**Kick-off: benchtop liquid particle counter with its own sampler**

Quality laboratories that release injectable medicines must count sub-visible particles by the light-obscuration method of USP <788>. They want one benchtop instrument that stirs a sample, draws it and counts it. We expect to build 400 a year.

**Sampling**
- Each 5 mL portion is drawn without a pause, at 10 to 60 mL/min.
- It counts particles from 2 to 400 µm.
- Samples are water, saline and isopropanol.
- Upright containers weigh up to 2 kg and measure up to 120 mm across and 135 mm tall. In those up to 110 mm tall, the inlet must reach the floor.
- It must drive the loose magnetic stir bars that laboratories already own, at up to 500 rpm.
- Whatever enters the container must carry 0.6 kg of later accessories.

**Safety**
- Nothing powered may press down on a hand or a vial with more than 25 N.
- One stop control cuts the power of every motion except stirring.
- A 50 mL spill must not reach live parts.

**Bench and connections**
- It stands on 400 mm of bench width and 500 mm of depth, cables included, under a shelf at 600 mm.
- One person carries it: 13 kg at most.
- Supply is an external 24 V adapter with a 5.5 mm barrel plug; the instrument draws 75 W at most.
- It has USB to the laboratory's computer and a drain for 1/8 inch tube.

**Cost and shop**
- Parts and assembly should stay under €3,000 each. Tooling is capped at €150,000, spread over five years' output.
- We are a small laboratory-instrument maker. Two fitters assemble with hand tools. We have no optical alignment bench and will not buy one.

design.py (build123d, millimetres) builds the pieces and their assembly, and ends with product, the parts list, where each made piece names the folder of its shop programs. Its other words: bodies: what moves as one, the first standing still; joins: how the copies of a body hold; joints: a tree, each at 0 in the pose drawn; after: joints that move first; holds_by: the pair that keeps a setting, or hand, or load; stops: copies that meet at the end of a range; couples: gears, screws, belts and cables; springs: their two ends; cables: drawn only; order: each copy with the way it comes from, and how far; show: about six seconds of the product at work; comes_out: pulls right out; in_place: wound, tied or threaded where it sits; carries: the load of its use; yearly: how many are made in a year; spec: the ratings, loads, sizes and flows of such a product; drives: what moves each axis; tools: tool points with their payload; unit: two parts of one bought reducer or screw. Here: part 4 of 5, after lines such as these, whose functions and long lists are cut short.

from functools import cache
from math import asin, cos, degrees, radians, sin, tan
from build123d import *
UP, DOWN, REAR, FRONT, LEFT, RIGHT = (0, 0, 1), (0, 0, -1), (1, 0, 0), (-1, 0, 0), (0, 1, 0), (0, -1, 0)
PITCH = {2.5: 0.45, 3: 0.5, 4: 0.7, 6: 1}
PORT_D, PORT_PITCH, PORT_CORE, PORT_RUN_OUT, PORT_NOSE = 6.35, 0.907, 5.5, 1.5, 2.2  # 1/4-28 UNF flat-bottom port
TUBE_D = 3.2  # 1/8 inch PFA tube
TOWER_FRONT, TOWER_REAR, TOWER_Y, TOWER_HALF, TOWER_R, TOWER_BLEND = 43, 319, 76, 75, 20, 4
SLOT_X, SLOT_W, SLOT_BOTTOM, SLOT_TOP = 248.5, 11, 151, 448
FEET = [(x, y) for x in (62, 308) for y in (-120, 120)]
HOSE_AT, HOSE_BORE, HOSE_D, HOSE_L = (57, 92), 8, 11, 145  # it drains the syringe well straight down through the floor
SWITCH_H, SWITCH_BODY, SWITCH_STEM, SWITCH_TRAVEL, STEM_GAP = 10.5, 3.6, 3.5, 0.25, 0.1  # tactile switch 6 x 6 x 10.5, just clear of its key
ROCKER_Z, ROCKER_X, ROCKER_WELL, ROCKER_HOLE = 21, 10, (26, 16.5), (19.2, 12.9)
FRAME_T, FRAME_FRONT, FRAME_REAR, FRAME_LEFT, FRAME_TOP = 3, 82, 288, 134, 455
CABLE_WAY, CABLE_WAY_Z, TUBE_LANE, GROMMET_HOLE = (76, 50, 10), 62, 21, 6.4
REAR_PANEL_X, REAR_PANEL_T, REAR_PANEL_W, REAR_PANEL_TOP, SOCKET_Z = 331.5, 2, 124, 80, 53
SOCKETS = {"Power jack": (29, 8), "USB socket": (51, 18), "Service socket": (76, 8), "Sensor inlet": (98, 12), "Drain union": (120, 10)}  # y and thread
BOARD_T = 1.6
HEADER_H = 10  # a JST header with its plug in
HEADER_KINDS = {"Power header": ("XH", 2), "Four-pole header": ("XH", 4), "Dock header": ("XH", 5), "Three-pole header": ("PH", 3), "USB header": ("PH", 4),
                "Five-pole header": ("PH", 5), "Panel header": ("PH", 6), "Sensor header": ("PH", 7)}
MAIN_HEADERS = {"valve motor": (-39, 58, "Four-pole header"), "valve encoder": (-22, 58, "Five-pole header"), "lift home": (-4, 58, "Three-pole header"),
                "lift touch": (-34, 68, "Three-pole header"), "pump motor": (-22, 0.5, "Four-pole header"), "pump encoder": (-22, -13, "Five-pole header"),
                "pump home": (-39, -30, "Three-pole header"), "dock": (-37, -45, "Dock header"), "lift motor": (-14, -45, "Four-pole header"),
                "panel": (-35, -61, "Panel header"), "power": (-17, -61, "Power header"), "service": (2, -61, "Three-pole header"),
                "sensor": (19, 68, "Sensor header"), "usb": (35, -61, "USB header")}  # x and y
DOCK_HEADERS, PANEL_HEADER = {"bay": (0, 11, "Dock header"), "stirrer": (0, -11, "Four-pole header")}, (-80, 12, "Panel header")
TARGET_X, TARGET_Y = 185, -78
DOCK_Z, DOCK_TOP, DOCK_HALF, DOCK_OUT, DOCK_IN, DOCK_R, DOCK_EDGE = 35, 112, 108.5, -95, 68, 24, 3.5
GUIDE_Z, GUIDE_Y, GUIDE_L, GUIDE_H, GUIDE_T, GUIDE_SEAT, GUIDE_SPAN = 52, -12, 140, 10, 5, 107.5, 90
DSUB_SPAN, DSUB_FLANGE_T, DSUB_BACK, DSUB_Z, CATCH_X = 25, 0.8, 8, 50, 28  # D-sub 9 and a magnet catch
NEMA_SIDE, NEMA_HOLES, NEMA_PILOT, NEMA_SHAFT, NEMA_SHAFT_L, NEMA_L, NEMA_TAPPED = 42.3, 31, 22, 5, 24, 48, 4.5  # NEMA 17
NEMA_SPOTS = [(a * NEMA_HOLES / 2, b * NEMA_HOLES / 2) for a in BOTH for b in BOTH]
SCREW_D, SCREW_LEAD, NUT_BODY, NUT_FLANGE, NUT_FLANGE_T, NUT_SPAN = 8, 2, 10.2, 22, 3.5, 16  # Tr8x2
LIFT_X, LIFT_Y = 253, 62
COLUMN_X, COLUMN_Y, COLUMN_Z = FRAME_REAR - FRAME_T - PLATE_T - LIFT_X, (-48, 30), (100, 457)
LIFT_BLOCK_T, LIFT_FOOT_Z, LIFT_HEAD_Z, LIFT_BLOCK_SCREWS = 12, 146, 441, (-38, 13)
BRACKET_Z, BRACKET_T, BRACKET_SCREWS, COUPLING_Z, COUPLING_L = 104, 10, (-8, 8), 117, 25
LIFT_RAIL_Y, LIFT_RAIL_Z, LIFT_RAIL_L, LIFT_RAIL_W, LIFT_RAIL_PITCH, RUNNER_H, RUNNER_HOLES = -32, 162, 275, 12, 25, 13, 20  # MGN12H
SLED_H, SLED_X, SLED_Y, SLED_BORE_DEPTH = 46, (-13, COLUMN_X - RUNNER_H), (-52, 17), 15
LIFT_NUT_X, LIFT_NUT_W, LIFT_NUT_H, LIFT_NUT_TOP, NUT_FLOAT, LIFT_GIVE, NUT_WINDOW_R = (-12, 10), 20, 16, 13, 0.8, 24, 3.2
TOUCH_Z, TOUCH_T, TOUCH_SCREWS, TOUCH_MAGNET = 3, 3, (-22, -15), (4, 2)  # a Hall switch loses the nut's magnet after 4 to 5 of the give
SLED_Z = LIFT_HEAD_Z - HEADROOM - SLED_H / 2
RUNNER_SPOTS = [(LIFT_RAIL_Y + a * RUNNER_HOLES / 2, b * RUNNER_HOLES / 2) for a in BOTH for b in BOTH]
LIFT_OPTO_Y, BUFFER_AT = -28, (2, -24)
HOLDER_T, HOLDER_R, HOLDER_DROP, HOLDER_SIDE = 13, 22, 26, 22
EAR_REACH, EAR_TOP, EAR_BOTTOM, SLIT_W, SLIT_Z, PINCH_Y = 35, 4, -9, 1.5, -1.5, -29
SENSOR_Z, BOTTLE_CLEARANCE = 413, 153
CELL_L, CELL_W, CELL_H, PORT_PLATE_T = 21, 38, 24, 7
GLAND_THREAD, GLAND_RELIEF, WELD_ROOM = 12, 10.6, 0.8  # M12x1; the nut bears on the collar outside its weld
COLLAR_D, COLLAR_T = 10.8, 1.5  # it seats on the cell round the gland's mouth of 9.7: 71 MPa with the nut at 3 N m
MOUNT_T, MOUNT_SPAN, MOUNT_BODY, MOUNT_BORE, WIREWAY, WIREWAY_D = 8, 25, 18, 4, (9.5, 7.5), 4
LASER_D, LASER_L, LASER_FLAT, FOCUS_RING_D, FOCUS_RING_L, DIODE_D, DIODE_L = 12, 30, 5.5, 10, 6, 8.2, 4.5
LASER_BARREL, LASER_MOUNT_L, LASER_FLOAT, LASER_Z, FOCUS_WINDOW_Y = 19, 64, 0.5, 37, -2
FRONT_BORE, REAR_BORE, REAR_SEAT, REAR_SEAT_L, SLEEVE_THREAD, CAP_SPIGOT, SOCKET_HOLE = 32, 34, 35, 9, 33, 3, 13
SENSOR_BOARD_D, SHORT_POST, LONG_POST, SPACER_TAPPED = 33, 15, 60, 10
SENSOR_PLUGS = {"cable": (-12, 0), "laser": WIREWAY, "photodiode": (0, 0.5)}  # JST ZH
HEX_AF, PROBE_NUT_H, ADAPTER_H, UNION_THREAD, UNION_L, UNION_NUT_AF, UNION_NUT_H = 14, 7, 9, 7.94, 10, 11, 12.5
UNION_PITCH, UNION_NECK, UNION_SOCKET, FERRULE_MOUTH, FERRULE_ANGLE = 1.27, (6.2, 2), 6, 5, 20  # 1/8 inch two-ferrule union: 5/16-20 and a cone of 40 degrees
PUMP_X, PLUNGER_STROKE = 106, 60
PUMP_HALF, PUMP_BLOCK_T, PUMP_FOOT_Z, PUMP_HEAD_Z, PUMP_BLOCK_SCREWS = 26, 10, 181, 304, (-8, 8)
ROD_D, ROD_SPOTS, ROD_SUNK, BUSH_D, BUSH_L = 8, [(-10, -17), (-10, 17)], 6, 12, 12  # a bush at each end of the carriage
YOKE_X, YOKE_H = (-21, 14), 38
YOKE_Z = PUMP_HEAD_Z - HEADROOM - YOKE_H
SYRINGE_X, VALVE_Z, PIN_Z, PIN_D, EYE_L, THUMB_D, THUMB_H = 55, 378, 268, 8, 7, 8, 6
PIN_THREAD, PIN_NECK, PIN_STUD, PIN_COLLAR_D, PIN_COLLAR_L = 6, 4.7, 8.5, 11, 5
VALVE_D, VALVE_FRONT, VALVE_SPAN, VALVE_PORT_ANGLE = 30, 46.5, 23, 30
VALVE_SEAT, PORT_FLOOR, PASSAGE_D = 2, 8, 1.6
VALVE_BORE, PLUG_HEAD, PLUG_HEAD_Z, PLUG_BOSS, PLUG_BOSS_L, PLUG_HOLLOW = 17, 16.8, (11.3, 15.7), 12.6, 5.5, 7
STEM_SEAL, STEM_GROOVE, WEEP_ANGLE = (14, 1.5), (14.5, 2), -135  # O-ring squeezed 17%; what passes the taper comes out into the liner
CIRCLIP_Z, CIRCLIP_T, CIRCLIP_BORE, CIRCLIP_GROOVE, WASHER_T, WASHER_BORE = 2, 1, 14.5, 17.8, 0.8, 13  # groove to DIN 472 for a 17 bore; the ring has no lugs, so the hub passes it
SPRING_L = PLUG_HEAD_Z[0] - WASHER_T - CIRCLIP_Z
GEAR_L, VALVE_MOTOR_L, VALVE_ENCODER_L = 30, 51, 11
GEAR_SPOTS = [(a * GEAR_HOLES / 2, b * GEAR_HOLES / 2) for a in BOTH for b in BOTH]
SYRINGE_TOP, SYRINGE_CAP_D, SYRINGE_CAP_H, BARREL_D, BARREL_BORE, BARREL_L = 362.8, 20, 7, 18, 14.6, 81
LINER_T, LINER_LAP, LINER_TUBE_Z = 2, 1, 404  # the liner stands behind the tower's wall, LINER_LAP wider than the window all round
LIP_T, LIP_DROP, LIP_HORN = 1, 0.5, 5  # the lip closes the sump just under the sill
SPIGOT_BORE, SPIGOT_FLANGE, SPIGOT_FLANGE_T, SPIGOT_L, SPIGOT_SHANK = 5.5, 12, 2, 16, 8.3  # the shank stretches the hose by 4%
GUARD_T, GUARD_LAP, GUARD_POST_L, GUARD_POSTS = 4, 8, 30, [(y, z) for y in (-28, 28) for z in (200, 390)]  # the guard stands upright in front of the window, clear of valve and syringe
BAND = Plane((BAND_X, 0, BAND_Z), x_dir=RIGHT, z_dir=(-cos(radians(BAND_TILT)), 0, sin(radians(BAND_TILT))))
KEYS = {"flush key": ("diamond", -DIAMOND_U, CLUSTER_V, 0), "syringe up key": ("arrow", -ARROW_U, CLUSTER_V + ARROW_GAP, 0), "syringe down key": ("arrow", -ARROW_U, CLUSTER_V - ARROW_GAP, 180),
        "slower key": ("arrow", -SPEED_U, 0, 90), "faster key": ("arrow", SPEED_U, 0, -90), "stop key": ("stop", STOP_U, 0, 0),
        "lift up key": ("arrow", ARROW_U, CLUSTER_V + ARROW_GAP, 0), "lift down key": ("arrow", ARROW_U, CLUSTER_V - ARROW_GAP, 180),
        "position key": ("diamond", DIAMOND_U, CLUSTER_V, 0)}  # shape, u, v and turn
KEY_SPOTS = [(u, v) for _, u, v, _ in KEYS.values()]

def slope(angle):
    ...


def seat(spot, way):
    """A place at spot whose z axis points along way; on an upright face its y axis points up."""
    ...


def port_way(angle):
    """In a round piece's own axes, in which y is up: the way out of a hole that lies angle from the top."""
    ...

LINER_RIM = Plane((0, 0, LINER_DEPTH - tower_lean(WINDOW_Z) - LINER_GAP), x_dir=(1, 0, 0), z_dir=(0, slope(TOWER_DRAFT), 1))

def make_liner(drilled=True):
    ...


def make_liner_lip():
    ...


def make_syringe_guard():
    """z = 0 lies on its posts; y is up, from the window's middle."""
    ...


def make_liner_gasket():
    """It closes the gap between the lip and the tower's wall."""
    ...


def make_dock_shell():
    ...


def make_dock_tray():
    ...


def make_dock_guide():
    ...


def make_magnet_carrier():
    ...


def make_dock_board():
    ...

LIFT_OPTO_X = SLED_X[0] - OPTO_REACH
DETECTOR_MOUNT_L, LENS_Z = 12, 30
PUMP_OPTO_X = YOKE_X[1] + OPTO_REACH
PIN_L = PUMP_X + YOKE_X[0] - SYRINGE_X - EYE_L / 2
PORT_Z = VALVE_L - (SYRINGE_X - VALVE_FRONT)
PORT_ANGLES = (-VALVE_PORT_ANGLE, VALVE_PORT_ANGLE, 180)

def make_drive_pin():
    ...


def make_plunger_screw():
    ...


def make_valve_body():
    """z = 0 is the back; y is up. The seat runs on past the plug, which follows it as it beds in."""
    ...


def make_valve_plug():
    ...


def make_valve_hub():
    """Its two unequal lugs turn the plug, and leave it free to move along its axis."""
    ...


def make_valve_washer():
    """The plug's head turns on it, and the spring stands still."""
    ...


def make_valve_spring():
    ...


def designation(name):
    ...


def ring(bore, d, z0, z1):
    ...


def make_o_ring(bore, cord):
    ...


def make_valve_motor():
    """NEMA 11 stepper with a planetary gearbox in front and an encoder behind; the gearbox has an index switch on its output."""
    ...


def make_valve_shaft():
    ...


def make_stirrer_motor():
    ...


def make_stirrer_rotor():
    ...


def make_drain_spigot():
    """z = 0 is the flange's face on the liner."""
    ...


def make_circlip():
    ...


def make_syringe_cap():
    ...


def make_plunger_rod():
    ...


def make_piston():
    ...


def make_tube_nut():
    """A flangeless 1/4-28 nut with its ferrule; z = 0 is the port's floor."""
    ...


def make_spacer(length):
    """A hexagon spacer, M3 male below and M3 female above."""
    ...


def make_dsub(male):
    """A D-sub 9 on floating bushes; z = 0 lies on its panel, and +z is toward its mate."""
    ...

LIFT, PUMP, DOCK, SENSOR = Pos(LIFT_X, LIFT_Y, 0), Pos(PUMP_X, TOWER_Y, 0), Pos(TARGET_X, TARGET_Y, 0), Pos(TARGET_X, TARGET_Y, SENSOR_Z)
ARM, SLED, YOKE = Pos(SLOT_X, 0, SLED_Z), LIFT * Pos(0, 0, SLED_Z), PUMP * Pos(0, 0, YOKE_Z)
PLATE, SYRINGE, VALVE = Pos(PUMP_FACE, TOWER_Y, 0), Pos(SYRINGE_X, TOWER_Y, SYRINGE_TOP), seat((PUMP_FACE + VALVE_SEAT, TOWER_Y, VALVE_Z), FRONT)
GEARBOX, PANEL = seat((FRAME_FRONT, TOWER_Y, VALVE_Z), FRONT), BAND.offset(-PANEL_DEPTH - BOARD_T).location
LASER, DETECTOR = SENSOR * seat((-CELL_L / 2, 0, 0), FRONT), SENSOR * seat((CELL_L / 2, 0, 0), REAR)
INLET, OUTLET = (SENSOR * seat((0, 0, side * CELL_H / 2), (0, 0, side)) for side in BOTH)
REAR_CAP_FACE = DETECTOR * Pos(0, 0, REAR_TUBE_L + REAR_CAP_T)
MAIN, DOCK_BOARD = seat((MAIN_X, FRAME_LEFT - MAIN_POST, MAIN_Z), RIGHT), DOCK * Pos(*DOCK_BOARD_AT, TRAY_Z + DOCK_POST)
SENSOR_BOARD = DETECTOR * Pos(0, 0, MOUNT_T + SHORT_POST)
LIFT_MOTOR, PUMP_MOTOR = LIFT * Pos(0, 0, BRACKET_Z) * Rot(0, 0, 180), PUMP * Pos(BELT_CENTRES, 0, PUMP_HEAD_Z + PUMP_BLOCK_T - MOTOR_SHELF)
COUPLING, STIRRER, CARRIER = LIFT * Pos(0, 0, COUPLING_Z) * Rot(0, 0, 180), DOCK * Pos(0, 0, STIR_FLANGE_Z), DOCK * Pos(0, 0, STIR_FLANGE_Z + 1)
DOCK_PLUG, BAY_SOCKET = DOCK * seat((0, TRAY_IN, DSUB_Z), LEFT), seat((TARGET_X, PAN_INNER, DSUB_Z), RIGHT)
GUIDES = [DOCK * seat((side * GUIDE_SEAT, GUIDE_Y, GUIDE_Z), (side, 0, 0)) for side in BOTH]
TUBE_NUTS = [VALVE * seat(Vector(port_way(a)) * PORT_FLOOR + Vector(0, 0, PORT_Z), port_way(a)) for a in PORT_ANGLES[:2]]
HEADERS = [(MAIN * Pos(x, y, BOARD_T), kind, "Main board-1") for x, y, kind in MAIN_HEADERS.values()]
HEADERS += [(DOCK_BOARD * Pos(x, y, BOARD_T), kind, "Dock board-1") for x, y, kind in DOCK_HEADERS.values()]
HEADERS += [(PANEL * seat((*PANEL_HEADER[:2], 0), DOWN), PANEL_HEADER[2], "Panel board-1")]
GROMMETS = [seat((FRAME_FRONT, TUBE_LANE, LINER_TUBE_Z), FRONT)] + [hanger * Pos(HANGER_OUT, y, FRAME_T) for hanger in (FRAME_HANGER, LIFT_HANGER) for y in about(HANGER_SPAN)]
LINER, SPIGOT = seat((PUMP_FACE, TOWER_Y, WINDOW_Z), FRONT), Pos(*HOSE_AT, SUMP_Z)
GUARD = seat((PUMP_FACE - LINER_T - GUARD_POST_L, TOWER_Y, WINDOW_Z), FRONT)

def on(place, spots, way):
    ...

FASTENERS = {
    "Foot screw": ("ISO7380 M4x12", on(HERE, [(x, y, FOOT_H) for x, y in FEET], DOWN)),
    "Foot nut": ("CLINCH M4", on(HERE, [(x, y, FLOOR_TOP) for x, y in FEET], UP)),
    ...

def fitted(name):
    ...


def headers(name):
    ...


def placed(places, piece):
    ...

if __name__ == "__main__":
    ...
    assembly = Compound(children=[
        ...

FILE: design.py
        seat((PUMP_X + YOKE_X[0], TOWER_Y, PIN_Z), FRONT) * make_drive_pin(),  # Drive pin-1
        seat((SYRINGE_X - EYE_L / 2, TOWER_Y, PIN_Z), FRONT) * make_plunger_screw(),  # Plunger screw-1
        GEARBOX * make_valve_motor(),  # Valve motor-1
        GEARBOX * make_valve_shaft(),  # Valve shaft-1
        VALVE * make_valve_hub(),  # Valve hub-1
        VALVE * Pos(0, 0, CIRCLIP_Z) * make_circlip(),  # Valve circlip-1
        VALVE * Pos(0, 0, CIRCLIP_Z) * make_valve_spring(),  # Valve spring-1
        VALVE * Pos(0, 0, CIRCLIP_Z + SPRING_L) * make_valve_washer(),  # Valve washer-1
        VALVE * Pos(0, 0, sum(PLUG_HEAD_Z) / 2) * make_o_ring(*STEM_SEAL),  # Stem seal-1
        VALVE * make_valve_body(),  # Valve body-1
        VALVE * make_valve_plug(),  # Valve plug-1
        *placed(TUBE_NUTS, make_tube_nut()),  # Tube nut
        LINER * make_liner(),  # Liner-1
        LINER * LINER_RIM.location * make_liner_lip(),  # Liner lip-1
        LINER * LINER_RIM.offset(LIP_T).location * make_liner_gasket(),  # Liner gasket-1
        *placed(on(PLATE, [(-LINER_T, y, z) for y, z in GUARD_POSTS], FRONT), make_spacer(GUARD_POST_L)),  # Guard post
        GUARD * make_syringe_guard(),  # Syringe guard-1
        SPIGOT * make_drain_spigot(),  # Drain spigot-1
        SPIGOT * ring(HOSE_BORE, HOSE_D, -SPIGOT_FLANGE_T - HOSE_L, -SPIGOT_FLANGE_T),  # Drain hose-1
        SYRINGE * make_syringe_cap(),  # Syringe cap-1
        SYRINGE * ring(BARREL_BORE, BARREL_D, -SYRINGE_CAP_H - BARREL_L, -SYRINGE_CAP_H),  # Syringe barrel-1
        SYRINGE * make_piston(),  # Piston-1
        SYRINGE * make_plunger_rod(),  # Plunger rod-1
        DOCK * make_dock_shell(),  # Dock shell-1
        DOCK * make_dock_tray(),  # Dock tray-1
        *placed(GUIDES, make_dock_guide()),  # Dock guide
        DOCK_PLUG * make_dsub(True),  # Dock plug-1
        DOCK_BOARD * make_dock_board(),  # Dock board-1
        STIRRER * make_stirrer_motor(),  # Stirrer motor-1
        STIRRER * make_stirrer_rotor(),  # Stirrer rotor-1
        CARRIER * make_magnet_carrier(),  # Magnet carrier-1
        *headers("Power header"),  # Power header
        *headers("Four-pole header"),  # Four-pole header
        *headers("Dock header"),  # Dock header
        *headers("Three-pole header"),  # Three-pole header
        *headers("USB header"),  # USB header
        *headers("Five-pole header"),  # Five-pole header
        *headers("Panel header"),  # Panel header
        *headers("Sensor header"),  # Sensor header
        *fitted("Foot screw"),  # Foot screw
        *fitted("Foot nut"),  # Foot nut
        *fitted("Housing screw"),  # Housing screw
        *fitted("Housing insert"),  # Housing insert
        *fitted("Tie screw"),  # Tie screw
        *fitted("Bezel insert"),  # Bezel insert
        *fitted("Bezel screw"),  # Bezel screw
        *fitted("Panel screw"),  # Panel screw
        *fitted("Pan post"),  # Pan post
        *fitted("Pan screw"),  # Pan screw
        *fitted("Bay rail screw"),  # Bay rail screw
        *fitted("Bay rail nut"),  # Bay rail nut
        *fitted("Bay socket screw"),  # Bay socket screw
        *fitted("Bay socket nut"),  # Bay socket nut
        *fitted("Frame screw"),  # Frame screw
        *fitted("Frame nut"),  # Frame nut
        *fitted("Rear panel nut"),  # Rear panel nut
        *fitted("Rear panel screw"),  # Rear panel screw
        *fitted("Main board post"),  # Main board post
        *fitted("Main board screw"),  # Main board screw
        *fitted("Column screw"),  # Column screw
        *fitted("Lift block screw"),  # Lift block screw
        *fitted("Lift rail screw"),  # Lift rail screw
        *fitted("Lift motor screw"),  # Lift motor screw
        *fitted("Coupling screw"),  # Coupling screw
        *fitted("Runner screw"),  # Runner screw
        *fitted("Dowel"),  # Dowel
        *fitted("Touch magnet"),  # Touch magnet
        *fitted("Touch switch screw"),  # Touch switch screw
        *fitted("Lift hanger screw"),  # Lift hanger screw
        *fitted("Frame hanger screw"),  # Frame hanger screw
        *fitted("Frame hanger nut"),  # Frame hanger nut
        *fitted("Lift flag screw"),  # Lift flag screw
        *fitted("Lift switch screw"),  # Lift switch screw
        *fitted("Buffer"),  # Buffer
        *fitted("Arm screw"),  # Arm screw
        *fitted("Fork screw"),  # Fork screw
        *fitted("Fork cap screw"),  # Fork cap screw
        *fitted("Port screw"),  # Port screw
        *fitted("Mount screw"),  # Mount screw
        *fitted("Laser screw"),  # Laser screw
        *fitted("Rear cap screw"),  # Rear cap screw
        *fitted("Pump screw"),  # Pump screw
        *fitted("Pump block screw"),  # Pump block screw
        *fitted("Pump motor screw"),  # Pump motor screw
        *fitted("Pulley screw"),  # Pulley screw
        *fitted("Pump nut screw"),  # Pump nut screw
        *fitted("Pump flag screw"),  # Pump flag screw
        *fitted("Pump switch screw"),  # Pump switch screw
        *fitted("Gearbox screw"),  # Gearbox screw
        *fitted("Hub screw"),  # Hub screw
        *fitted("Valve screw"),  # Valve screw
        *fitted("Liner screw"),  # Liner screw
        *fitted("Guard screw"),  # Guard screw
        *fitted("Clamp insert"),  # Clamp insert
        *fitted("Stirrer insert"),  # Stirrer insert
        *fitted("Stirrer screw"),  # Stirrer screw
        *fitted("Carrier screw"),  # Carrier screw
        *fitted("Drive magnet"),  # Drive magnet
        *fitted("Catch magnet"),  # Catch magnet
        *fitted("Dock board post"),  # Dock board post
        *fitted("Dock board screw"),  # Dock board screw
        *fitted("Dock plug screw"),  # Dock plug screw
        *fitted("Dock plug nut"),  # Dock plug nut
        *fitted("Guide nut"),  # Guide nut
        *fitted("Guide screw"),  # Guide screw
    ])


# ---------------------------------------------------------------- the product

def copies(name, count=None):
    return [f"{name}-{k + 1}" for k in range(count or len(FASTENERS[name][1]))]


def ones(*names):
    return [f"{name}-1" for name in names]


def point(place, *spot):
    return tuple((place * Pos(*spot)).position)


def thread(male, d, start, end, pitch=None):
    return {"male": male, "d": d, "pitch": pitch or PITCH[d], "from": start, "to": end}


def made(name, material, finish, folder=None, **more):
    return name, {"folder": folder or name.lower().replace(" ", "_"), "material": material, "finish": finish, **more}


def bought(name, what, finish=None, grams=None, **more):
    return name, {"bought": what, **{key: value for key, value in (("finish", finish), ("grams", grams)) if value}, **more}


def put(names, way, travel):
    return {"put": [names] if isinstance(names, str) else names, "from": way, "travel": travel}


def drive_in(name, only=None):
    """Steps that fit the fasteners of this name, each along its own axis."""
    ways, (standard, places) = {}, FASTENERS[name]
    kind, _, length = designation(standard)
    sign = -1 if kind in ("STANDOFF", "FOOT") else 1
    for k, place in enumerate(places):
        if only is None or k + 1 in only:
            ways.setdefault(tuple(round(sign * v, 4) for v in place.z_axis.direction), []).append(f"{name}-{k + 1}")
    return [put(names, way, length + 4) for way, names in ways.items()]


def group(name, first, *steps):
    return {"group": name, "steps": [{"put": [first] if isinstance(first, str) else first}, *steps]}


def headers_on(board):
    names = [f"{kind}-{sum(other == kind for _, other, _ in HEADERS[:k + 1])}" for k, (_, kind, _) in enumerate(HEADERS)]
    return [name for name, (_, _, owner) in zip(names, HEADERS) if owner == board]


def way_through(d, body, *corners):
    """Points and directions along straight runs whose corners are rounded to 3.6 diameters."""
    corners = [Vector(c) for c in corners]
    runs = [(b - a).normalized() for a, b in zip(corners, corners[1:])]
    points = [(corners[0], runs[0])]
    for corner, before, after in zip(corners[1:], runs, runs[1:]):
        reach = 3.6 * d * slope(before.get_angle(after) / 2)
        points += [(corner - before * reach, before), (corner + after * reach, after)]
    return [[body, tuple(p), tuple(way)] for p, way in points + [(corners[-1], runs[-1])]]


def lead(d, finish, body, *corners):
    return {"d": d, "finish": finish, "through": way_through(d, body, *corners)}


def from_main(name, d, lane, *corners, finish="black rubber", offset=0):
    """A lead that leaves its plug on the main board and turns at y = lane."""
    x, y, z = point(MAIN, MAIN_HEADERS[name][0] + offset, MAIN_HEADERS[name][1], BOARD_T + HEADER_H)
    route = [(x, y, z), (x, lane, z)]
    for corner in corners:
        route.append(tuple(old if new is None else new for old, new in zip(route[-1], corner)))
    return lead(d, finish, "frame", *route)


WHITE, BLACK_ALU, ALU, STEEL, ZINC = "#e4e4de plastic", "black anodised", "aluminium", "stainless steel", "zinc steel"
BAR, SHEET, GALVANISED, ACETAL = "aluminium 6061-T6", "aluminium 5052-H32", "galvanised steel DX51D", "acetal (POM)"
SS303, SS304, SS316 = "stainless steel 303", "stainless steel 304", "stainless steel 316"
LIFT_STEPPER, PUMP_STEPPER = "stepper motor NEMA 17 x 48, 24 V 1.2 A, 0.44 N m", "stepper motor NEMA 17 x 48 with 1000-line encoder, 24 V 1.2 A, 0.44 N m"
VALVE_STEPPER = "stepper motor NEMA 11 x 51 with planetary gearbox 5.18:1, encoder and output index, 24 V 0.67 A, 0.65 N m"
STIR_MOTOR, PROFILE_RAIL = "brushless motor 32 mm with driver and speed output, 24 V 4 W, 0.02 N m", "linear guide MGN12H, rail 275 with its runner"
LIFT_SCREW, PUMP_SCREW = "lead screw Tr8x2 x 319 with turned ends and acetal block nut", "lead screw Tr8x2 x 149 with turned ends and acetal nut"
STAINLESS_SCREWS = ("Tie screw", "Valve screw", "Hub screw", "Port screw", "Rear cap screw", "Guide screw", "Pan screw", "Bay rail screw", "Bay socket screw", "Dock plug screw", "Guard screw")
KEY_SWITCH = "tactile switch 6 x 6 x 10.5, 2.6 N, 12 V 50 mA"
GLASS_SYRINGE, SENSOR_CABLE = "glass syringe 10 mL, 60 mm stroke, 1/4-28 UNF", "plug of the shielded sensor cable, 0.9 m"
MOTOR_THREADS = [thread(False, 3, (x, y, 0), (x, y, -NEMA_TAPPED)) for x, y in NEMA_SPOTS]
PORT_THREADS = [thread(False, PORT_D, *[tuple(Vector(port_way(a)) * r + Vector(0, 0, PORT_Z)) for r in (VALVE_D / 2, PORT_FLOOR + PORT_RUN_OUT)], PORT_PITCH) for a in PORT_ANGLES]
SOCKET_THREAD = lambda d: [thread(True, d, (0, 0, 0), (0, 0, -8), 1)]
NUT_THREAD = lambda d: [thread(False, d, (0, 0, 0), (0, 0, 2.5), 1)]
SPACER_THREADS = lambda length: [thread(True, 3, (0, 0, 0), (0, 0, -6)), thread(False, 3, (0, 0, length), (0, 0, length - SPACER_TAPPED))]
OUT_OF_BAND, INTO_BAND = tuple(BAND.z_dir), tuple(-BAND.z_dir)
KEY_SETS = [(name, f"Switch stem-{k + 1}", f"Key switch-{k + 1}", KEY_SPOTS[k]) for k, name in enumerate(KEYS)]
SOCKET_NUTS = ones("Socket nut", "USB nut", "Drain nut") + copies("Jack nut", 2)
CLINCHED = {"Floor plate": ("Pan post", "Foot nut", "Frame nut", "Rear panel nut"), "Frame": ("Main board post", "Frame hanger nut"), "Bay pan": ("Bay rail nut",), "Dock tray": ("Dock board post", "Guide nut")}
SOCKET_BACK = REAR_PANEL_X - 13
PROBE_TIP = (TARGET_X, TARGET_Y, DOCK_TOP + BOTTLE_CLEARANCE)
NUT_MOUTHS = [(point(nut, 0, 0, 2), point(nut, 0, 0, (LINER_TUBE_Z - VALVE_Z) / cos(radians(VALVE_PORT_ANGLE)) - PORT_FLOOR)) for nut in TUBE_NUTS]
TUBE_Z = SLED_Z + (SLED_H + TUBE_D) / 2 + 0.2  # on the carriage, 1.6 under the lift's head when the buffer is met
FRAME_TUBE_EYE, FRAME_LEAD_EYE, LIFT_LEAD_EYE, LIFT_TUBE_EYE = (point(grommet, 0, 0, -FRAME_T - 3) for grommet in GROMMETS[1:])
LOOP_Z = 225  # the loops are long enough for the shortest probe
TOUCH_LEAD = point(SLED, SLED_X[0] - TOUCH_T, -8, TOUCH_Z)
TOUCH_PLUG = point(MAIN, *MAIN_HEADERS["lift touch"][:2], BOARD_T + HEADER_H)
CLEAR_TUBE = "#e9ecec plastic"

# Supply and drives
#   24 V, 3.75 A from the external adapter: power jack > rocker switch > main board, fuse 2.5 A and a diode against reversed poles; the 0 V lead runs straight to the board.
#   5 V, 1 A from the main board's step-down converter: controller, encoders, home switches, panel board.
#   Quiet 5 V, 80 mA from a linear regulator of its own, behind an RC filter on the 24 V: sensor board and pulse stage.
#   Motor rail, 24 V, 1.5 A: from the fuse through a MOSFET that the stop latch holds on; it feeds the three stepper drivers.
#   Lift motor: driver A1, 0.4 A, lead "lift motor". Its home switch: lead "lift home". No brake: the Tr8x2 screw locks itself.
#     Touch switch: lead "lift touch". It pulls its line low only while the carriage rests on the nut, so a blocked probe or a broken lead ends a downward move.
#   Pump motor: driver A2, 0.8 A, lead "pump motor". Its encoder and home switch: leads "pump encoder" and "pump home".
#     The controller stops it when the rotor's lag shows 175 N (10.5 bar); failing that, the valve's plug lifts between 10.8 and 13 bar, and the weep hole relieves the syringe into the liner's drain.
#   Valve motor: driver A3, 0.67 A rms, lead "valve motor". Its encoder and index: lead "valve encoder".
#   Dock rail, 24 V, 0.3 A: behind a resettable fuse, and live only while the dock closes its loop through the plug.
#     Stirrer (0.2 A, driver in the motor): lead "dock" > bay socket > dock plug > dock board > motor, with speed command and speed signal.
#: sensor board > sensor socket > 0.9 m cable > sensor inlet > lead "sensor" (quiet 5 V, 0 V, fine pulse, coarse pulse on the light level, laser drive).
#   Keys and display: lead "panel". The stop key has a wire of its own, which the panel board holds high. Pressed or broken, it clears the latch: the motor rail goes off
CABLES = [
    from_main("valve motor", 3, 100, (None, None, VALVE_Z - 16.5), (None, TOWER_Y, None), (FRAME_FRONT + GEAR_L + VALVE_MOTOR_L, None, None)),
    from_main("valve encoder", 3, 100, (None, None, VALVE_Z), (None, TOWER_Y, None), (FRAME_FRONT + GEAR_L + VALVE_MOTOR_L + VALVE_ENCODER_L, None, None), finish="grey rubber"),
    from_main("lift home", 2.5, 100, (None, None, LIFT_HEAD_Z - 1.5), (None, LIFT_Y + LIFT_OPTO_Y, None), (LIFT_X + LIFT_OPTO_X - 3.15, None, None), finish="grey rubber"),
    from_main("pump motor", 3, TOWER_Y, point(PUMP_MOTOR, NEMA_SIDE / 2 + 6, 0, 4.5 - NEMA_L)),
    from_main("pump encoder", 3, TOWER_Y, point(PUMP_MOTOR, 22, 0, -NEMA_L - 9), finish="grey rubber"),
    from_main("pump home", 2.5, 101, (PUMP_X + PUMP_OPTO_X, 110, None), (None, None, PUMP_HEAD_Z - 1.5), (None, TOWER_Y + 12.25, None), finish="grey rubber"),
    from_main("lift motor", 3, LIFT_Y, (None, None, BRACKET_Z - NEMA_L + 4.5), point(LIFT_MOTOR, NEMA_SIDE / 2 + 6, 0, 4.5 - NEMA_L)),
    from_main("dock", 3.5, 42, (None, None, DSUB_Z), point(BAY_SOCKET, 0, 0, -DSUB_BACK)),
    from_main("panel", 3.5, -PANEL_HEADER[0], (None, None, 58), (60, None, None), point(HEADERS[-1][0], 0, 0, HEADER_H), finish="grey rubber"),
    from_main("power", 2.2, 70, (None, None, 50), (66, None, None), (None, None, ROCKER_Z), (None, 2.5, None), (ROCKER_X + 17.1, None, None), finish="red rubber", offset=-1.3),
    from_main("power", 2.2, 90, (None, None, 44), (297, None, None), (None, SOCKETS["Power jack"][0], SOCKET_Z + 1.5), (SOCKET_BACK, None, None), offset=1.3),
    lead(2.2, "red rubber", "frame", *[(x, SOCKETS["Power jack"][0], SOCKET_Z - 1.5) for x in (SOCKET_BACK, 304)], (304, SOCKETS["Power jack"][0], ROCKER_Z), (304, -2.5, ROCKER_Z), (ROCKER_X + 17.1, -2.5, ROCKER_Z)),
    from_main("service", 2.5, 102, (None, None, 66), (303, None, None), (None, SOCKETS["Service socket"][0], SOCKET_Z), (SOCKET_BACK, None, None), finish="grey rubber"),
    from_main("sensor", 3.5, SOCKETS["Sensor inlet"][0], (None, None, SOCKET_Z), (SOCKET_BACK, None, None), finish="grey rubber"),
    from_main("usb", 3.5, 92, (None, None, 76), (300, None, None), (None, SOCKETS["USB socket"][0], SOCKET_Z), (SOCKET_BACK, None, None)),
    lead(3, "black rubber", "dock", point(DOCK_PLUG, 0, 0, -DSUB_BACK), point(DOCK, 0, 38, DSUB_Z), point(DOCK, -22, 32, 80), point(DOCK_BOARD, *DOCK_HEADERS["bay"][:2], 36), point(HEADERS[-3][0], 0, 0, HEADER_H)),
    lead(3, "black rubber", "dock", point(HEADERS[-2][0], 0, 0, HEADER_H), point(HEADERS[-2][0], 0, 0, 24), point(DOCK, -32, 0, 69.6), point(DOCK, -16, 0, 69.6)),
    lead(2, "black rubber", "lift", point(SENSOR_BOARD, *SENSOR_PLUGS["cable"], BOARD_T), point(SENSOR_BOARD, *SENSOR_PLUGS["cable"], 25), point(SENSOR_BOARD, 0, 0, 45), point(REAR_CAP_FACE, 0, 0, -12)),
    lead(1.5, "red rubber", "lift", point(SENSOR_BOARD, *WIREWAY, 0), point(LASER, -WIREWAY[0], WIREWAY[1], LASER_Z + LASER_L + 12), point(LASER, 0, 0, LASER_Z + LASER_L + 12), point(LASER, 0, 0, LASER_Z + LASER_L)),
    lead(1, "black rubber", "lift", point(SENSOR_BOARD, 0, 0, 0), point(DETECTOR, 0, 0, DETECTOR_MOUNT_L + 0.5)),
    {"d": 8, "finish": "#8d9094 rubber", "through": [
        ["lift", point(REAR_CAP_FACE, 0, 0, 62), REAR], ["lift", (386, -42, SENSOR_Z - 4), (0, 1, -0.2)], ["frame", (376, 105, 300), (0.1, 0.3, -1)],
        ["frame", (402, SOCKETS["Sensor inlet"][0], SOCKET_Z + 42), DOWN], ["frame", (REAR_PANEL_X + 30, SOCKETS["Sensor inlet"][0], SOCKET_Z), FRONT]]},
    {"d": TUBE_D, "finish": CLEAR_TUBE, "through": [
        ["lift", point(OUTLET, 0, 0, PORT_PLATE_T + ADAPTER_H + UNION_L - UNION_SOCKET), UP], ["lift", point(OUTLET, 0, 0, 34), UP], ["lift", (216, -74, 509), (1, 0.25, 0)],
        ["lift", (237, -38, 466), (0.2, 0.75, -0.7)], ["lift", (244, -16, 445), (0.35, 0.75, -0.6)],
        *way_through(TUBE_D, "lift", (SLOT_X, 0, TUBE_Z), (SLOT_X, LIFT_TUBE_EYE[1], TUBE_Z), (*LIFT_TUBE_EYE[:2], TUBE_Z), LIFT_TUBE_EYE),
        ["frame", ((LIFT_TUBE_EYE[0] + FRAME_TUBE_EYE[0]) / 2, TUBE_LANE, LOOP_Z), FRONT],
        *way_through(TUBE_D, "frame", FRAME_TUBE_EYE, (*FRAME_TUBE_EYE[:2], LINER_TUBE_Z), (SYRINGE_X + 12, TUBE_LANE, LINER_TUBE_Z), (SYRINGE_X, TUBE_LANE + 12, LINER_TUBE_Z), *NUT_MOUTHS[1][::-1])]},
    {"d": 3, "finish": "grey rubber", "through": [
        *way_through(3, "lift", TOUCH_LEAD, (LIFT_LEAD_EYE[0], *TOUCH_LEAD[1:]), (*LIFT_LEAD_EYE[:2], TOUCH_LEAD[2]), LIFT_LEAD_EYE),
        ["frame", ((LIFT_LEAD_EYE[0] + FRAME_LEAD_EYE[0]) / 2, FRAME_LEAD_EYE[1], LOOP_Z), FRONT],
        *way_through(3, "frame", FRAME_LEAD_EYE, (*FRAME_LEAD_EYE[:2], 420), (FRAME_LEAD_EYE[0], 100, 420), (TOUCH_PLUG[0], 100, 420), (TOUCH_PLUG[0], 100, TOUCH_PLUG[2]), TOUCH_PLUG)]},
    lead(TUBE_D, CLEAR_TUBE, "frame", *NUT_MOUTHS[0], (SYRINGE_X, 128, LINER_TUBE_Z), (SYRINGE_X, 128, SOCKET_Z), (80, 144, SOCKET_Z), (300, 144, SOCKET_Z),
         (300, SOCKETS["Drain union"][0], SOCKET_Z), (REAR_PANEL_X - 12, SOCKETS["Drain union"][0], SOCKET_Z)),
]

product = {
    "name": "Liquid particle counter",
    "yearly": 400,
    "pieces": dict([
        made("Upper housing", "ABS", WHITE), made("Lower housing", "ABS", WHITE), made("Dock shell", "ABS", WHITE),
        made("Bezel", "ABS", "#4b4d52 plastic"), made("Liner", "ABS", "#0e0e10 plastic"), made("Liner lip", "ABS", "#0e0e10 plastic"),
        made("Keypad", "PET", "#6f7782 plastic"), made("Overlay", "PET", "#6f7782 plastic", flexible=True), made("Display window", "acrylic", "#3a2c2e plastic"),
        made("Syringe guard", "PET", "clear"),
        made("Floor plate", GALVANISED, ZINC), made("Dock tray", GALVANISED, ZINC), made("Bay pan", "steel DC01", "#e4e4de paint"),
        made("Frame", SHEET, ALU), made("Rear panel", SHEET, ALU), made("Flag", SHEET, ALU), made("Tube hanger", SHEET, ALU),
        made("Socket gasket", "foam", "black foam"), made("Liner gasket", "foam", "black foam"), made("Cell shim", "PTFE", "black plastic"),
        made("Bay rail", ACETAL, "#e8e8e2 plastic"), made("Dock guide", ACETAL, "black plastic"), made("Magnet carrier", BAR, ALU),
        *[made(name, "FR4", "green") for name in ("Main board", "Panel board", "Dock board", "Sensor board")],
        *[made(name, BAR, ALU) for name in ("Motor bracket", "Pump foot", "Pump head")],
        *[made(name, BAR, BLACK_ALU) for name in ("Lift column", "Lift foot", "Lift head", "Lift carriage", "Arm", "Fork cap", "Pump plate", "Detector mount", "Window ring")],
        made("Pump carriage", BAR, BLACK_ALU, threads=[thread(False, PIN_THREAD, (YOKE_X[0], 0, PIN_Z - YOKE_Z), (YOKE_X[0] + PIN_STUD + 1, 0, PIN_Z - YOKE_Z))]),
        made("Sensor holder", BAR, BLACK_ALU, threads=[thread(False, 4, (PINCH_Y, SLIT_Z - SLIT_W / 2, HOLDER_T / 2), (PINCH_Y, EAR_BOTTOM, HOLDER_T / 2))]),
        made("Laser mount", BAR, BLACK_ALU, threads=[thread(True, SLEEVE_THREAD, (0, 0, 0), (0, 0, MOUNT_T), 1)]),
        made("Tube guide", "stainless spring steel 301", "black paint"),
        made("Clamp screw", SS303, STEEL, threads=[thread(True, 4, (0, 0, -1.5), (0, 0, EAR_BOTTOM - EAR_TOP))]),
        made("Plunger screw", SS303, STEEL, threads=[thread(True, 4, (0, 0, -1.5), (0, 0, -EYE_L - 6))]),
        made("Drive pin", SS303, "blackened steel", threads=[thread(True, PIN_THREAD, (0, 0, -1.5), (0, 0, -PIN_STUD)), thread(False, 4, (0, 0, PIN_L), (0, 0, PIN_L - 8))]),
        *[made(name, SS316, STEEL) for name in ("Flow cell", "Probe", "Probe collar")],
        made("Port plate", SS316, STEEL, threads=[thread(False, GLAND_THREAD, (0, 0, 0), (0, 0, PORT_PLATE_T), 1)]),
        made("Probe nut", SS316, STEEL, threads=[thread(True, GLAND_THREAD, (0, 0, -1), (0, 0, COLLAR_T - PORT_PLATE_T), 1)]),
        made("Outlet adapter", SS316, STEEL, threads=[thread(True, GLAND_THREAD, (0, 0, -1), (0, 0, -PORT_PLATE_T), 1), thread(True, UNION_THREAD, (0, 0, ADAPTER_H + UNION_NECK[1]), (0, 0, ADAPTER_H + UNION_L), UNION_PITCH)]),
        made("Front sleeve", SS304, "chrome", threads=[thread(False, SLEEVE_THREAD, (0, 0, 0), (0, 0, MOUNT_T + 2), 1)]),
        *[made(name, SS304, "chrome") for name in ("Rear sleeve", "Front cap", "Rear cap")],  # these four are mirror-polished, not plated
        made("Valve body", "PPSU", "#c9cccf plastic", threads=PORT_THREADS),
        made("Valve plug", "PTFE", "white plastic"), made("Valve hub", SS303, STEEL), made("Valve spring", SS304, STEEL), made("Valve washer", SS304, STEEL),
        *[bought(name, standard, STEEL if name in STAINLESS_SCREWS else None) for name, (standard, _) in FASTENERS.items()],
        bought("Foot", "self-adhesive rubber ring foot 20 x 10 x 5", "black rubber", 1.3, material="rubber"),
        bought("Edge strip", "rubber edge channel for 3 mm sheet, cut to 232", "black rubber", 3, material="rubber EPDM"),
        bought("Bezel seal", "self-adhesive closed-cell EPDM foam tape 6 x 3, cut to 337", "black foam", 0.8, material="foam"),
        bought("Drain spigot", "ABS hose spigot 8 with flange, for solvent cement", "black plastic", 0.7, material="ABS"),
        bought("Drain hose", f"silicone hose {HOSE_BORE} x {HOSE_D}, cut to {HOSE_L}", "white rubber", 7.5, material="silicone"),
        bought("Guard post", f"stainless hexagon spacer M3 x {GUARD_POST_L}, male and female", STEEL, 5, threads=SPACER_THREADS(GUARD_POST_L)),
        bought("Grommet", "rubber grommet 3.2 x 6.4 for 3 mm sheet", "black rubber", 0.3, material="rubber EPDM"),
        bought("Key switch", KEY_SWITCH, "black plastic", 0.25), bought("Switch stem", KEY_SWITCH, "black plastic", 0.06),
        bought("Display", "three-digit red LED display, 9 mm", "black plastic", 3),
        bought("Rocker switch", "snap-in rocker switch 21 x 15, 30 V DC 10 A", "black plastic", 5),
        *[bought(name, f"JST {series} header with plug, {poles} poles, {3 if series == 'XH' else 2} A", "white plastic", round(0.3 * poles, 1)) for name, (series, poles) in HEADER_KINDS.items()],
        *[bought(name, "bead of polyurethane sealant", "white rubber", 1, material="rubber") for name in ("Rear corner seal", "Front corner seal")],
        bought("Touch switch", "flange-mounted Hall switch, unipolar, 8 mT, open collector, 3 to 5.5 V, 5 mA", "black plastic", 2),
        bought("Valve circlip", "stainless snap ring without lugs, 17 x 1, for a groove to DIN 472", STEEL, 0.6, flexible=True), bought("Stem seal", "O-ring 14 x 1.5, FKM", "black rubber", 0.2, material="rubber FKM"),
        bought("Bay socket", "socket D-sub 9 with floating bushes", ZINC, 7), bought("Dock plug", "plug D-sub 9 with floating bushes", ZINC, 6),
        bought("Power jack", "panel jack 5.5 x 2.5, M8x1, 24 V 5 A", "black plastic", 4, threads=SOCKET_THREAD(8)),
        bought("USB socket", "panel socket USB-B, M18x1", "black plastic", 12, threads=SOCKET_THREAD(18)),
        bought("Service socket", "circular panel socket M8x1, 3 poles", STEEL, 6, threads=SOCKET_THREAD(8)),
        bought("Sensor inlet", "circular panel socket M12x1, 5 poles", STEEL, 10, threads=SOCKET_THREAD(12)),
        bought("Drain union", "PFA bulkhead union for 1/8 inch tube, M10x1", "white plastic", 3, threads=SOCKET_THREAD(10)),
        *[bought(name, f"panel nut M{d}x1", ZINC, 0.13 * d, threads=NUT_THREAD(d)) for name, d in (("Jack nut", 8), ("USB nut", 18), ("Socket nut", 12), ("Drain nut", 10))],
        bought("Inlet plug", "circular cable plug M12, 5 poles", "black plastic", 15),
        bought("Lift rail", PROFILE_RAIL, "blackened steel", 180),
        bought("Lift runner", PROFILE_RAIL, "blackened steel", 54, threads=[thread(False, 3, (-RUNNER_H, y - LIFT_RAIL_Y, z), (4 - RUNNER_H, y - LIFT_RAIL_Y, z)) for y, z in RUNNER_SPOTS]),
        bought("Lift stator", LIFT_STEPPER, "black paint", 290, threads=MOTOR_THREADS), bought("Lift rotor", LIFT_STEPPER, "steel", 75),
        bought("Pump stator", PUMP_STEPPER, "black paint", 310, threads=MOTOR_THREADS), bought("Pump rotor", PUMP_STEPPER, "steel", 75),
        bought("Valve motor", VALVE_STEPPER, "black paint", 270, threads=[thread(False, 2.5, (x, y, 0), (x, y, -6)) for x, y in GEAR_SPOTS]), bought("Valve shaft", VALVE_STEPPER, STEEL, 10),
        bought("Stirrer motor", STIR_MOTOR, ZINC, 85), bought("Stirrer rotor", STIR_MOTOR, "steel", 25),
        bought("Coupling", "beam coupling 20 x 25, bores 5 and 6", ALU, 17, threads=[thread(False, 3, (10, 0, z), (3, 0, z)) for z in (4, COUPLING_L - 4)]),
        bought("Lift screw", LIFT_SCREW, STEEL, 100), bought("Lift nut", LIFT_SCREW, "black plastic", 8),
        bought("Pump lead screw", PUMP_SCREW, STEEL, 45), bought("Pump nut", PUMP_SCREW, "black plastic", 3),
        bought("Inner ring", "BEARING 626"), bought("Outer ring", "BEARING 626"),
        bought("Home switch", "slotted optical switch, 3 mm gap, 5 V", "black plastic", 2),
        bought("Guide rod", "hardened and ground shaft 8 h6 x 125", "steel", 49), bought("Bush", "sintered bronze bush 8 x 12 x 12", "bronze", 5),
        bought("Screw pulley", "timing pulley GT2, 40 teeth, bore 6", ALU, 15, threads=[thread(False, 3, (9, 0, 3.5), (3, 0, 3.5))]),
        bought("Motor pulley", "timing pulley GT2, 20 teeth, bore 5", ALU, 6, threads=[thread(False, 3, (8, 0, 3.5), (2.5, 0, 3.5))]),
        bought("Belt", "timing belt GT2, 160 x 6", "black rubber", 2, material="rubber CR"),
        bought("Port seal", "O-ring 2-010, FKM", "black rubber", 0.1, material="rubber FKM"), bought("Window seal", "O-ring 10 x 1.5, FKM", "black rubber", 0.1, material="rubber FKM"),
        bought("Disc spring", "disc spring DIN 2093 A12.5, 12.5 x 6.2 x 0.7, 660 N at 0.225", "blackened steel", 0.5, material="spring steel", flexible=True),
        bought("Cell window", "sapphire window 12.7 x 2", "clear", 1, material="glass"), bought("Back window", "sapphire window 5 x 1", "clear", 0.1, material="glass"),
        bought("Lens", "plano-convex cylinder lens 10 x 6 x 4, f = 40", "clear", 0.6, material="glass"),
        bought("Laser", "laser diode module 780 nm 3 mW, beam 5 x 2, with focus ring and 0 to 5 V power input, 12 x 30, 5 V 0.15 W", "brass", 15), bought("Photodiode", "silicon photodiode, TO-5", STEEL, 1),
        *[bought(name, f"hexagon spacer M3 x {length}, male and female", "brass", length / 6, threads=SPACER_THREADS(length)) for name, length in (("Short spacer", SHORT_POST), ("Long spacer", LONG_POST))],
        bought("Wire sleeve", "silicone sleeve 4 x 1, cut to 39", "white rubber", 0.4, material="silicone"), bought("Sensor socket", "flanged metal panel socket, 5 poles", STEEL, 9),
        bought("Sensor plug", SENSOR_CABLE, "black plastic", 15), bought("Cable boot", SENSOR_CABLE, "#22aee0 plastic", 1),
        bought("Union nut", "compression nut with ferrule for 1/8 inch tube, 5/16-20", STEEL, 6, threads=[thread(False, UNION_THREAD, (0, 0, 0), (0, 0, UNION_L - 2), UNION_PITCH)]),
        bought("Tube nut", "flangeless nut with ferrule 1/4-28 UNF for 1/8 inch tube", "black plastic", 1, threads=[thread(True, PORT_D, (0, 0, PORT_NOSE), (0, 0, 8), PORT_PITCH)]),
        bought("Syringe cap", GLASS_SYRINGE, STEEL, 16, threads=[thread(True, PORT_D, (0, 0, 0), (0, 0, VALVE_Z - PORT_FLOOR - SYRINGE_TOP - PORT_NOSE), PORT_PITCH)]),
        bought("Syringe barrel", GLASS_SYRINGE, "clear", 15.5, material="glass"),
        bought("Piston", GLASS_SYRINGE, "white plastic", 3, material="PTFE"), bought("Plunger rod", GLASS_SYRINGE, STEEL, 19),
    ]),
    "bodies": {
        "frame": ["Lower housing-1"],
        "lift nut": ones("Lift nut", "Touch magnet"),
        "lift": ones("Lift carriage", "Wire sleeve", "Lift runner", "Touch switch", "Flag", "Arm", "Fork cap", "Tube guide", "Sensor holder", "Clamp screw", "Flow cell", "Laser mount", "Lens", "Laser",
                     "Front sleeve", "Front cap", "Detector mount", "Photodiode", "Sensor board", "Rear sleeve", "Rear cap", "Sensor socket", "Sensor plug", "Cable boot", "Probe",
                     "Probe collar", "Probe nut", "Outlet adapter", "Union nut", "Window seal", "Window ring", "Cell window", "Back window", "Cell shim")
                + ["Tube hanger-2", "Grommet-4", "Grommet-5"]
                + [c for name in ("Port plate", "Port seal", "Disc spring", "Short spacer", "Long spacer") for c in copies(name, 2)]
                + [c for name in ("Runner screw", "Touch switch screw", "Lift hanger screw", "Lift flag screw", "Arm screw", "Fork screw", "Fork cap screw", "Port screw", "Mount screw", "Laser screw", "Rear cap screw") for c in copies(name)],
        "lift screw": ones("Lift screw", "Coupling", "Lift rotor") + ["Inner ring-1", "Inner ring-2"] + copies("Coupling screw"),
        "plunger": ones("Pump carriage", "Pump nut", "Drive pin", "Plunger screw", "Plunger rod", "Piston") + ["Flag-2"] + copies("Bush", 4) + copies("Pump nut screw") + copies("Pump flag screw"),
        "pump screw": ones("Pump lead screw", "Screw pulley", "Pulley screw") + ["Inner ring-3", "Inner ring-4"],
        "pump rotor": ones("Pump rotor", "Motor pulley") + ["Pulley screw-2"],
        "valve": ones("Valve shaft", "Valve hub", "Hub screw", "Stem seal", "Valve plug"),
        "dock": ones("Dock shell", "Dock tray", "Dock plug", "Dock board", "Stirrer motor") + copies("Dock guide", 2) + headers_on("Dock board-1")
                + [c for name in ("Clamp insert", "Stirrer insert", "Stirrer screw", "Catch magnet", "Dock board post", "Dock board screw", "Dock plug screw", "Dock plug nut", "Guide screw", "Guide nut")
                   for c in copies(name)],
        "stirrer": ones("Stirrer rotor", "Magnet carrier", "Carrier screw") + copies("Drive magnet"),
        **{name: [stem] for name, stem, _, _ in KEY_SETS},
    },
    "joins": [
        # The knurled inserts are melted in
        *[[c, owner + "-1", "press"] for name, owner in (("Housing insert", "Upper housing"), ("Bezel insert", "Bezel"), ("Clamp insert", "Dock shell"), ("Stirrer insert", "Dock shell")) for c in copies(name)],
        # The sheet flows into the groove of each self-clinching nut and standoff
        *[[c, owner + "-1", "press"] for owner, names in CLINCHED.items() for name in names for c in copies(name)],
        *[[c, "Lift column-1", "press"] for c in copies("Dowel")], ["Touch magnet-1", "Lift nut-1", "press"],
        *[[f"Inner ring-{k + 1}", owner, "press"] for k, owner in enumerate(ones("Lift screw", "Lift screw", "Pump lead screw", "Pump lead screw"))],
        *[[f"Outer ring-{k + 1}", owner, "glue"] for k, owner in enumerate(ones("Lift foot", "Lift head", "Pump foot", "Pump head"))],
        *[[c, "Pump carriage-1", "press"] for c in copies("Bush", 4)],
        *[[c, "Pump foot-1", "glue"] for c in copies("Guide rod", 2)],
        *[[c, "Magnet carrier-1", "glue"] for c in copies("Drive magnet")],  # one north up, one south up
        *[[c, "Lower housing-1", "glue"] for c in copies("Foot", len(FEET))],
        *[[c, board, "solder"] for board in ones("Main board", "Dock board", "Panel board") for c in headers_on(board)],
        *[[c, "Panel board-1", "solder"] for c in copies("Key switch", len(KEYS)) + ["Display-1"]],
        *[[c, "Bay pan-1", "glue"] for c in ones("Rear corner seal", "Front corner seal", "Socket gasket")],
        *[[c, "Liner-1", "glue"] for c in ones("Liner lip", "Drain spigot")], ["Liner gasket-1", "Liner lip-1", "glue"], ["Drain hose-1", "Drain spigot-1", "press"],
        ["Bezel seal-1", "Bezel-1", "glue"], ["Overlay-1", "Keypad-1", "glue"], ["Back window-1", "Flow cell-1", "glue"],
        ["Wire sleeve-1", "Flow cell-1", "glue"], ["Keypad-1", "Bezel-1", "glue"], ["Display window-1", "Keypad-1", "glue"], ["Rocker switch-1", "Bezel-1", "snap"],
        ["Buffer-1", "Lift foot-1", "glue"], ["Buffer-2", "Lift head-1", "glue"], ["Catch magnet-1", "Dock tray-1", "glue"], ["Tube guide-1", "Arm-1", "glue"],
        ["Lens-1", "Laser mount-1", "glue"], ["Photodiode-1", "Detector mount-1", "glue"], ["Front cap-1", "Front sleeve-1", "weld"], ["Probe collar-1", "Probe-1", "weld"],
        ["Sensor holder-1", "Rear sleeve-1", "clamp"],
        ["Sensor plug-1", "Sensor socket-1", "press"], ["Inlet plug-1", "Sensor inlet-1", "press"],  # the one latches and the other has a coupling nut
    ],
    "joints": [  # the touch switch is the lift's lower limit, wherever the probe lands, and the controller's own lies 7 past the deck for the probe fitted; slot and buffers leave room for the shorter probes
        {"name": "lift", "type": "slide", "on": "frame", "moves": "lift nut", "at": (LIFT_X, LIFT_Y, SLED_Z), "axis": UP, "range": [-BOTTLE_CLEARANCE, 0]},
        {"name": "probe give", "type": "slide", "on": "lift nut", "moves": "lift", "at": (LIFT_X + COLUMN_X - 5, LIFT_Y + LIFT_RAIL_Y, SLED_Z), "axis": UP, "range": [0, LIFT_GIVE],
         "after": {"lift": 1 - LIFT_GIVE}, "holds_by": "load"},  # what the probe meets lifts it, and it falls back onto the nut
        {"name": "lift screw", "type": "hinge", "on": "frame", "moves": "lift screw", "at": (LIFT_X, LIFT_Y, LIFT_FOOT_Z), "axis": UP},
        {"name": "plunger", "type": "slide", "on": "frame", "moves": "plunger", "at": point(YOKE, *ROD_SPOTS[0], BUSH_L / 2), "axis": UP, "range": [-PLUNGER_STROKE, 0]},
        {"name": "pump screw", "type": "hinge", "on": "frame", "moves": "pump screw", "at": (PUMP_X, TOWER_Y, PUMP_HEAD_Z), "axis": UP},
        {"name": "pump rotor", "type": "hinge", "on": "frame", "moves": "pump rotor", "at": point(PUMP_MOTOR, 0, 0, 0), "axis": UP},
        {"name": "valve", "type": "hinge", "on": "frame", "moves": "valve", "at": (SYRINGE_X, TOWER_Y, VALVE_Z), "axis": REAR, "range": [0, 180 - VALVE_PORT_ANGLE]},
        {"name": "dock", "type": "slide", "on": "frame", "moves": "dock", "at": point(DOCK, 0, GUIDE_Y, GUIDE_Z), "axis": RIGHT, "range": [0, 165], "comes_out": True, "holds_by": ["Catch magnet-1", "Bay pan-1"]},
        {"name": "stirrer", "type": "hinge", "on": "dock", "moves": "stirrer", "at": point(STIRRER, 0, 0, 0), "axis": UP},
        *[{"name": name, "type": "slide", "on": "frame", "moves": name, "at": point(PANEL, *spot, BOARD_T + SWITCH_BODY), "axis": INTO_BAND, "range": [0, SWITCH_TRAVEL],
           "holds_by": [stem, switch]} for name, stem, switch, spot in KEY_SETS],
    ],
    "stops": [{"joint": "dock", "at": 0, "between": ["Catch magnet-1", "Bay pan-1"]}, {"joint": "lift", "at": -BOTTLE_CLEARANCE, "between": ["Probe-1", "Dock shell-1"]},
              *[{"joint": "probe give", "at": end, "between": ["Lift carriage-1", stop]} for end, stop in ((0, "Lift nut-1"), (LIFT_GIVE, "Buffer-2"))]],
    "springs": [{"copy": "Valve spring-1", "from": ["frame", point(VALVE, 0, 0, CIRCLIP_Z)], "to": ["frame", point(VALVE, 0, 0, CIRCLIP_Z + SPRING_L)]}],
    "couples": [
        {"follows": "lift screw", "drive": "lift", "ratio": -360 / SCREW_LEAD, "between": ["Lift screw-1", "Lift nut-1"], "unit": True},
        {"follows": "pump screw", "drive": "plunger", "ratio": -360 / SCREW_LEAD, "between": ["Pump lead screw-1", "Pump nut-1"], "unit": True},
        {"follows": "pump rotor", "drive": "pump screw", "between": ["Motor pulley-1", "Screw pulley-1"], "belt": "Belt-1"},
    ],
    # Screws at 35% efficiency, with the torque that the steppers keep at their set current and full speed: 0.06 N m at 900 rpm for the lift, 0.12 N m at 600 rpm for the pump.
    # The pump's screw gives 264 N, of which the bushes' friction leaves 166 N at the syringe. The lift's force acts upward only.
    # The valve needs 0.23 N m: 0.11 for the taper, 0.04 for the washer and 0.08 for the O-ring. Its motor holds 0.14 N m, and keeps 0.11 at 518 rpm; the gearbox passes on 90%.
    "drives": [
        {"joint": "lift", "by": ["Lift stator-1", "Lift rotor-1"], "rated": 65, "peak": 110, "speed": 30},
        {"joint": "plunger", "by": ["Pump stator-1", "Pump rotor-1"], "rated": 150, "peak": 195, "speed": 10},
        {"joint": "valve", "by": ["Valve motor-1", "Valve shaft-1"], "rated": 0.5, "peak": 0.65, "speed": 600},
        {"joint": "stirrer", "by": ["Stirrer motor-1", "Stirrer rotor-1"], "rated": 0.02, "peak": 0.04, "speed": 3600},
    ],
    "tools": [{"on": "Probe-1", "at": PROBE_TIP, "payload_kg": 0.6}],
    "carries": [{"on": ["Dock shell-1"], "newtons": 20}],
    "cables": CABLES,
    "order": [  # set screws, the drive pin and the screws on both carriages go in with thread locker
        {"put": ["Lower housing-1"]},
        group("floor", "Floor plate-1", *drive_in("Pan post"), *drive_in("Foot nut"), *drive_in("Frame nut"), *drive_in("Rear panel nut")), put("@floor", UP, 80),
        put(copies("Foot", len(FEET)), DOWN, 10), *drive_in("Foot screw"),
        group("panel", "Panel board-1", put(copies("Key switch", len(KEYS)) + copies("Switch stem", len(KEYS)) + ["Display-1"], OUT_OF_BAND, 10),
              put(headers_on("Panel board-1"), INTO_BAND, 10)),
        group("keypad", "Keypad-1", put("Overlay-1", OUT_OF_BAND, 5), put("Display window-1", INTO_BAND, 5)),

        group("bezel", "Bezel-1", *drive_in("Bezel insert"), put("Rocker switch-1", FRONT, 30),
              {"put": ["@panel"], "path": [tuple(-2.2 * BAND.z_dir), (35, 0, 0)]}, *drive_in("Panel screw"), put("@keypad", FRONT, 10), put("Bezel seal-1", REAR, 10)),
        put("@bezel", FRONT, 40), *drive_in("Bezel screw"),
        group("bay", "Bay pan-1", *drive_in("Bay rail nut"), put("Bay rail-1", REAR, 20), put("Bay rail-2", FRONT, 20), *drive_in("Bay rail screw"),
              put("Bay socket-1", RIGHT, 15), *drive_in("Bay socket screw"), *drive_in("Bay socket nut"), put("Socket gasket-1", RIGHT, 15),
              {"put": ones("Rear corner seal", "Front corner seal"), "in_place": "poured"}),
        put("@bay", UP, 60), *drive_in("Pan screw"),
        group("frame hanger", "Tube hanger-1", put(["Grommet-2", "Grommet-3"], UP, 8)), group("lift hanger", "Tube hanger-2", put(["Grommet-4", "Grommet-5"], UP, 8)),
        group("frame", "Frame-1", *drive_in("Main board post"), *drive_in("Frame hanger nut"), put(["Grommet-1", "Edge strip-1"], FRONT, 8), put("Edge strip-2", REAR, 8),
              put("@frame hanger", REAR, 10), *drive_in("Frame hanger screw")),
        put("@frame", UP, 90), *drive_in("Frame screw"),
        group("pump carriage", "Pump carriage-1", put(copies("Bush", 2) + ["Pump nut-1"], DOWN, 35), put(["Bush-3", "Bush-4"], UP, 15), *drive_in("Pump nut screw"), put("Flag-2", REAR, 10), *drive_in("Pump flag screw"),
              put("Pump lead screw-1", UP, 130)),
        group("pump head", "Pump head-1", put(["Inner ring-4", "Outer ring-4"], DOWN, 10), put("Home switch-2", DOWN, 10), *drive_in("Pump switch screw"),
              put(["Pump stator-1", "Pump rotor-1"], DOWN, 35), *drive_in("Pump motor screw")),
        group("pump drive", "Pump foot-1", put(["Inner ring-3", "Outer ring-3"], UP, 10), put(copies("Guide rod", 2), UP, 10), put("@pump carriage", UP, 130), put("@pump head", UP, 80),
              put(["Screw pulley-1", "Motor pulley-1"], UP, 20), *drive_in("Pulley screw"), {"put": ["Belt-1"], "in_place": "wound"}),  # it goes on with the pulleys, and the motor's slots tension it
        group("pump", "Pump plate-1", put("@pump drive", REAR, 20), *drive_in("Pump block screw"), put(["Valve motor-1", "Valve shaft-1"], REAR, 20), *drive_in("Gearbox screw"),
              put("Valve hub-1", FRONT, 20), *drive_in("Hub screw"), put("Drive pin-1", FRONT, 30)),
        put("@pump", FRONT, 110), *drive_in("Pump screw"),
        group("main board", "Main board-1", put(headers_on("Main board-1"), RIGHT, 10)), put("@main board", UP, 280), *drive_in("Main board screw"),
        group("lift motor", "Motor bracket-1", put(["Lift stator-1", "Lift rotor-1"], DOWN, 30), *drive_in("Lift motor screw"), put("Coupling-1", UP, 15), *drive_in("Coupling screw", [1])),
        group("lift nut", "Lift nut-1", *drive_in("Touch magnet")),
        group("lift carriage", "Lift carriage-1", put("@lift nut", FRONT, 30), put("Lift screw-1", UP, 320), put(["Flag-1", "Touch switch-1"], FRONT, 10), *drive_in("Lift flag screw"),
              *drive_in("Touch switch screw")),
        group("lift foot", "Lift foot-1", put(["Inner ring-1", "Outer ring-1"], UP, 10), *drive_in("Buffer", [1])),
        group("lift head", "Lift head-1", put(["Inner ring-2", "Outer ring-2"], DOWN, 10), *drive_in("Buffer", [2]), put("Home switch-1", DOWN, 10), *drive_in("Lift switch screw")),
        group("lift drive", "@lift carriage", put("@lift head", UP, 25), put("@lift foot", DOWN, 35), put("@lift motor", DOWN, 20), *drive_in("Coupling screw", [2])),
        group("lift", "Lift column-1", *drive_in("Dowel"), put("Lift rail-1", FRONT, 10), *drive_in("Lift rail screw"), put("Lift runner-1", UP, 70), put("@lift drive", FRONT, 30),
              *drive_in("Lift block screw"), *drive_in("Runner screw"), put("@lift hanger", FRONT, 10), *drive_in("Lift hanger screw")),
        put("@lift", UP, 410), *drive_in("Column screw"),
        group("rear panel", "Rear panel-1", put(ones(*SOCKETS), REAR, 20), put(SOCKET_NUTS, FRONT, 15)),
        {"put": ["@rear panel"], "path": [(-8, 0, 0), (0, 0, 80)]}, *drive_in("Rear panel screw"),
        group("liner", "Liner-1", put("Drain spigot-1", DOWN, 8), put("Liner lip-1", FRONT, 8), put("Liner gasket-1", FRONT, 8)),
        put("@liner", FRONT, 40), *drive_in("Liner screw"), put("Drain hose-1", DOWN, HOSE_L + 5),
        # Both tubes are now laid into the liner's notches, with their ends and nuts inside the well.
        group("cover", "Upper housing-1", *drive_in("Housing insert")), put("@cover", UP, 400), *drive_in("Housing screw"), *drive_in("Tie screw"),
        group("valve plug", "Valve plug-1", put("Stem seal-1", FRONT, 15)),
        group("valve", "Valve body-1", put("@valve plug", REAR, 30), put("Valve washer-1", REAR, 15), put("Valve spring-1", REAR, 15), put("Valve circlip-1", REAR, 5),
              put(ones("Syringe cap", "Syringe barrel", "Piston", "Plunger rod"), DOWN, 12)),
        put("@valve", FRONT, 40), *drive_in("Valve screw"), put("Plunger screw-1", FRONT, 20), *[put(f"Tube nut-{k + 1}", tuple(nut.z_axis.direction), 12) for k, nut in enumerate(TUBE_NUTS)],
        put(copies("Guard post", len(GUARD_POSTS)), FRONT, 40), put("Syringe guard-1", FRONT, 10), *drive_in("Guard screw"),
        group("arm", "Arm-1", put("Tube guide-1", UP, 12), put("Fork cap-1", UP, 10), *drive_in("Fork cap screw")), put("@arm", RIGHT, 25), *drive_in("Arm screw"),
        put("Sensor holder-1", RIGHT, 25), *drive_in("Fork screw"),
        group("laser", "Laser mount-1", put("Lens-1", UP, 15), put("Laser-1", FRONT, 32), *drive_in("Laser screw")),
        group("detector", "Detector mount-1", put("Photodiode-1", REAR, 10)),
        group("front cover", "Front sleeve-1", put("Front cap-1", FRONT, 10)),
        group("probe", "Probe-1", put("Probe collar-1", UP, 10)),
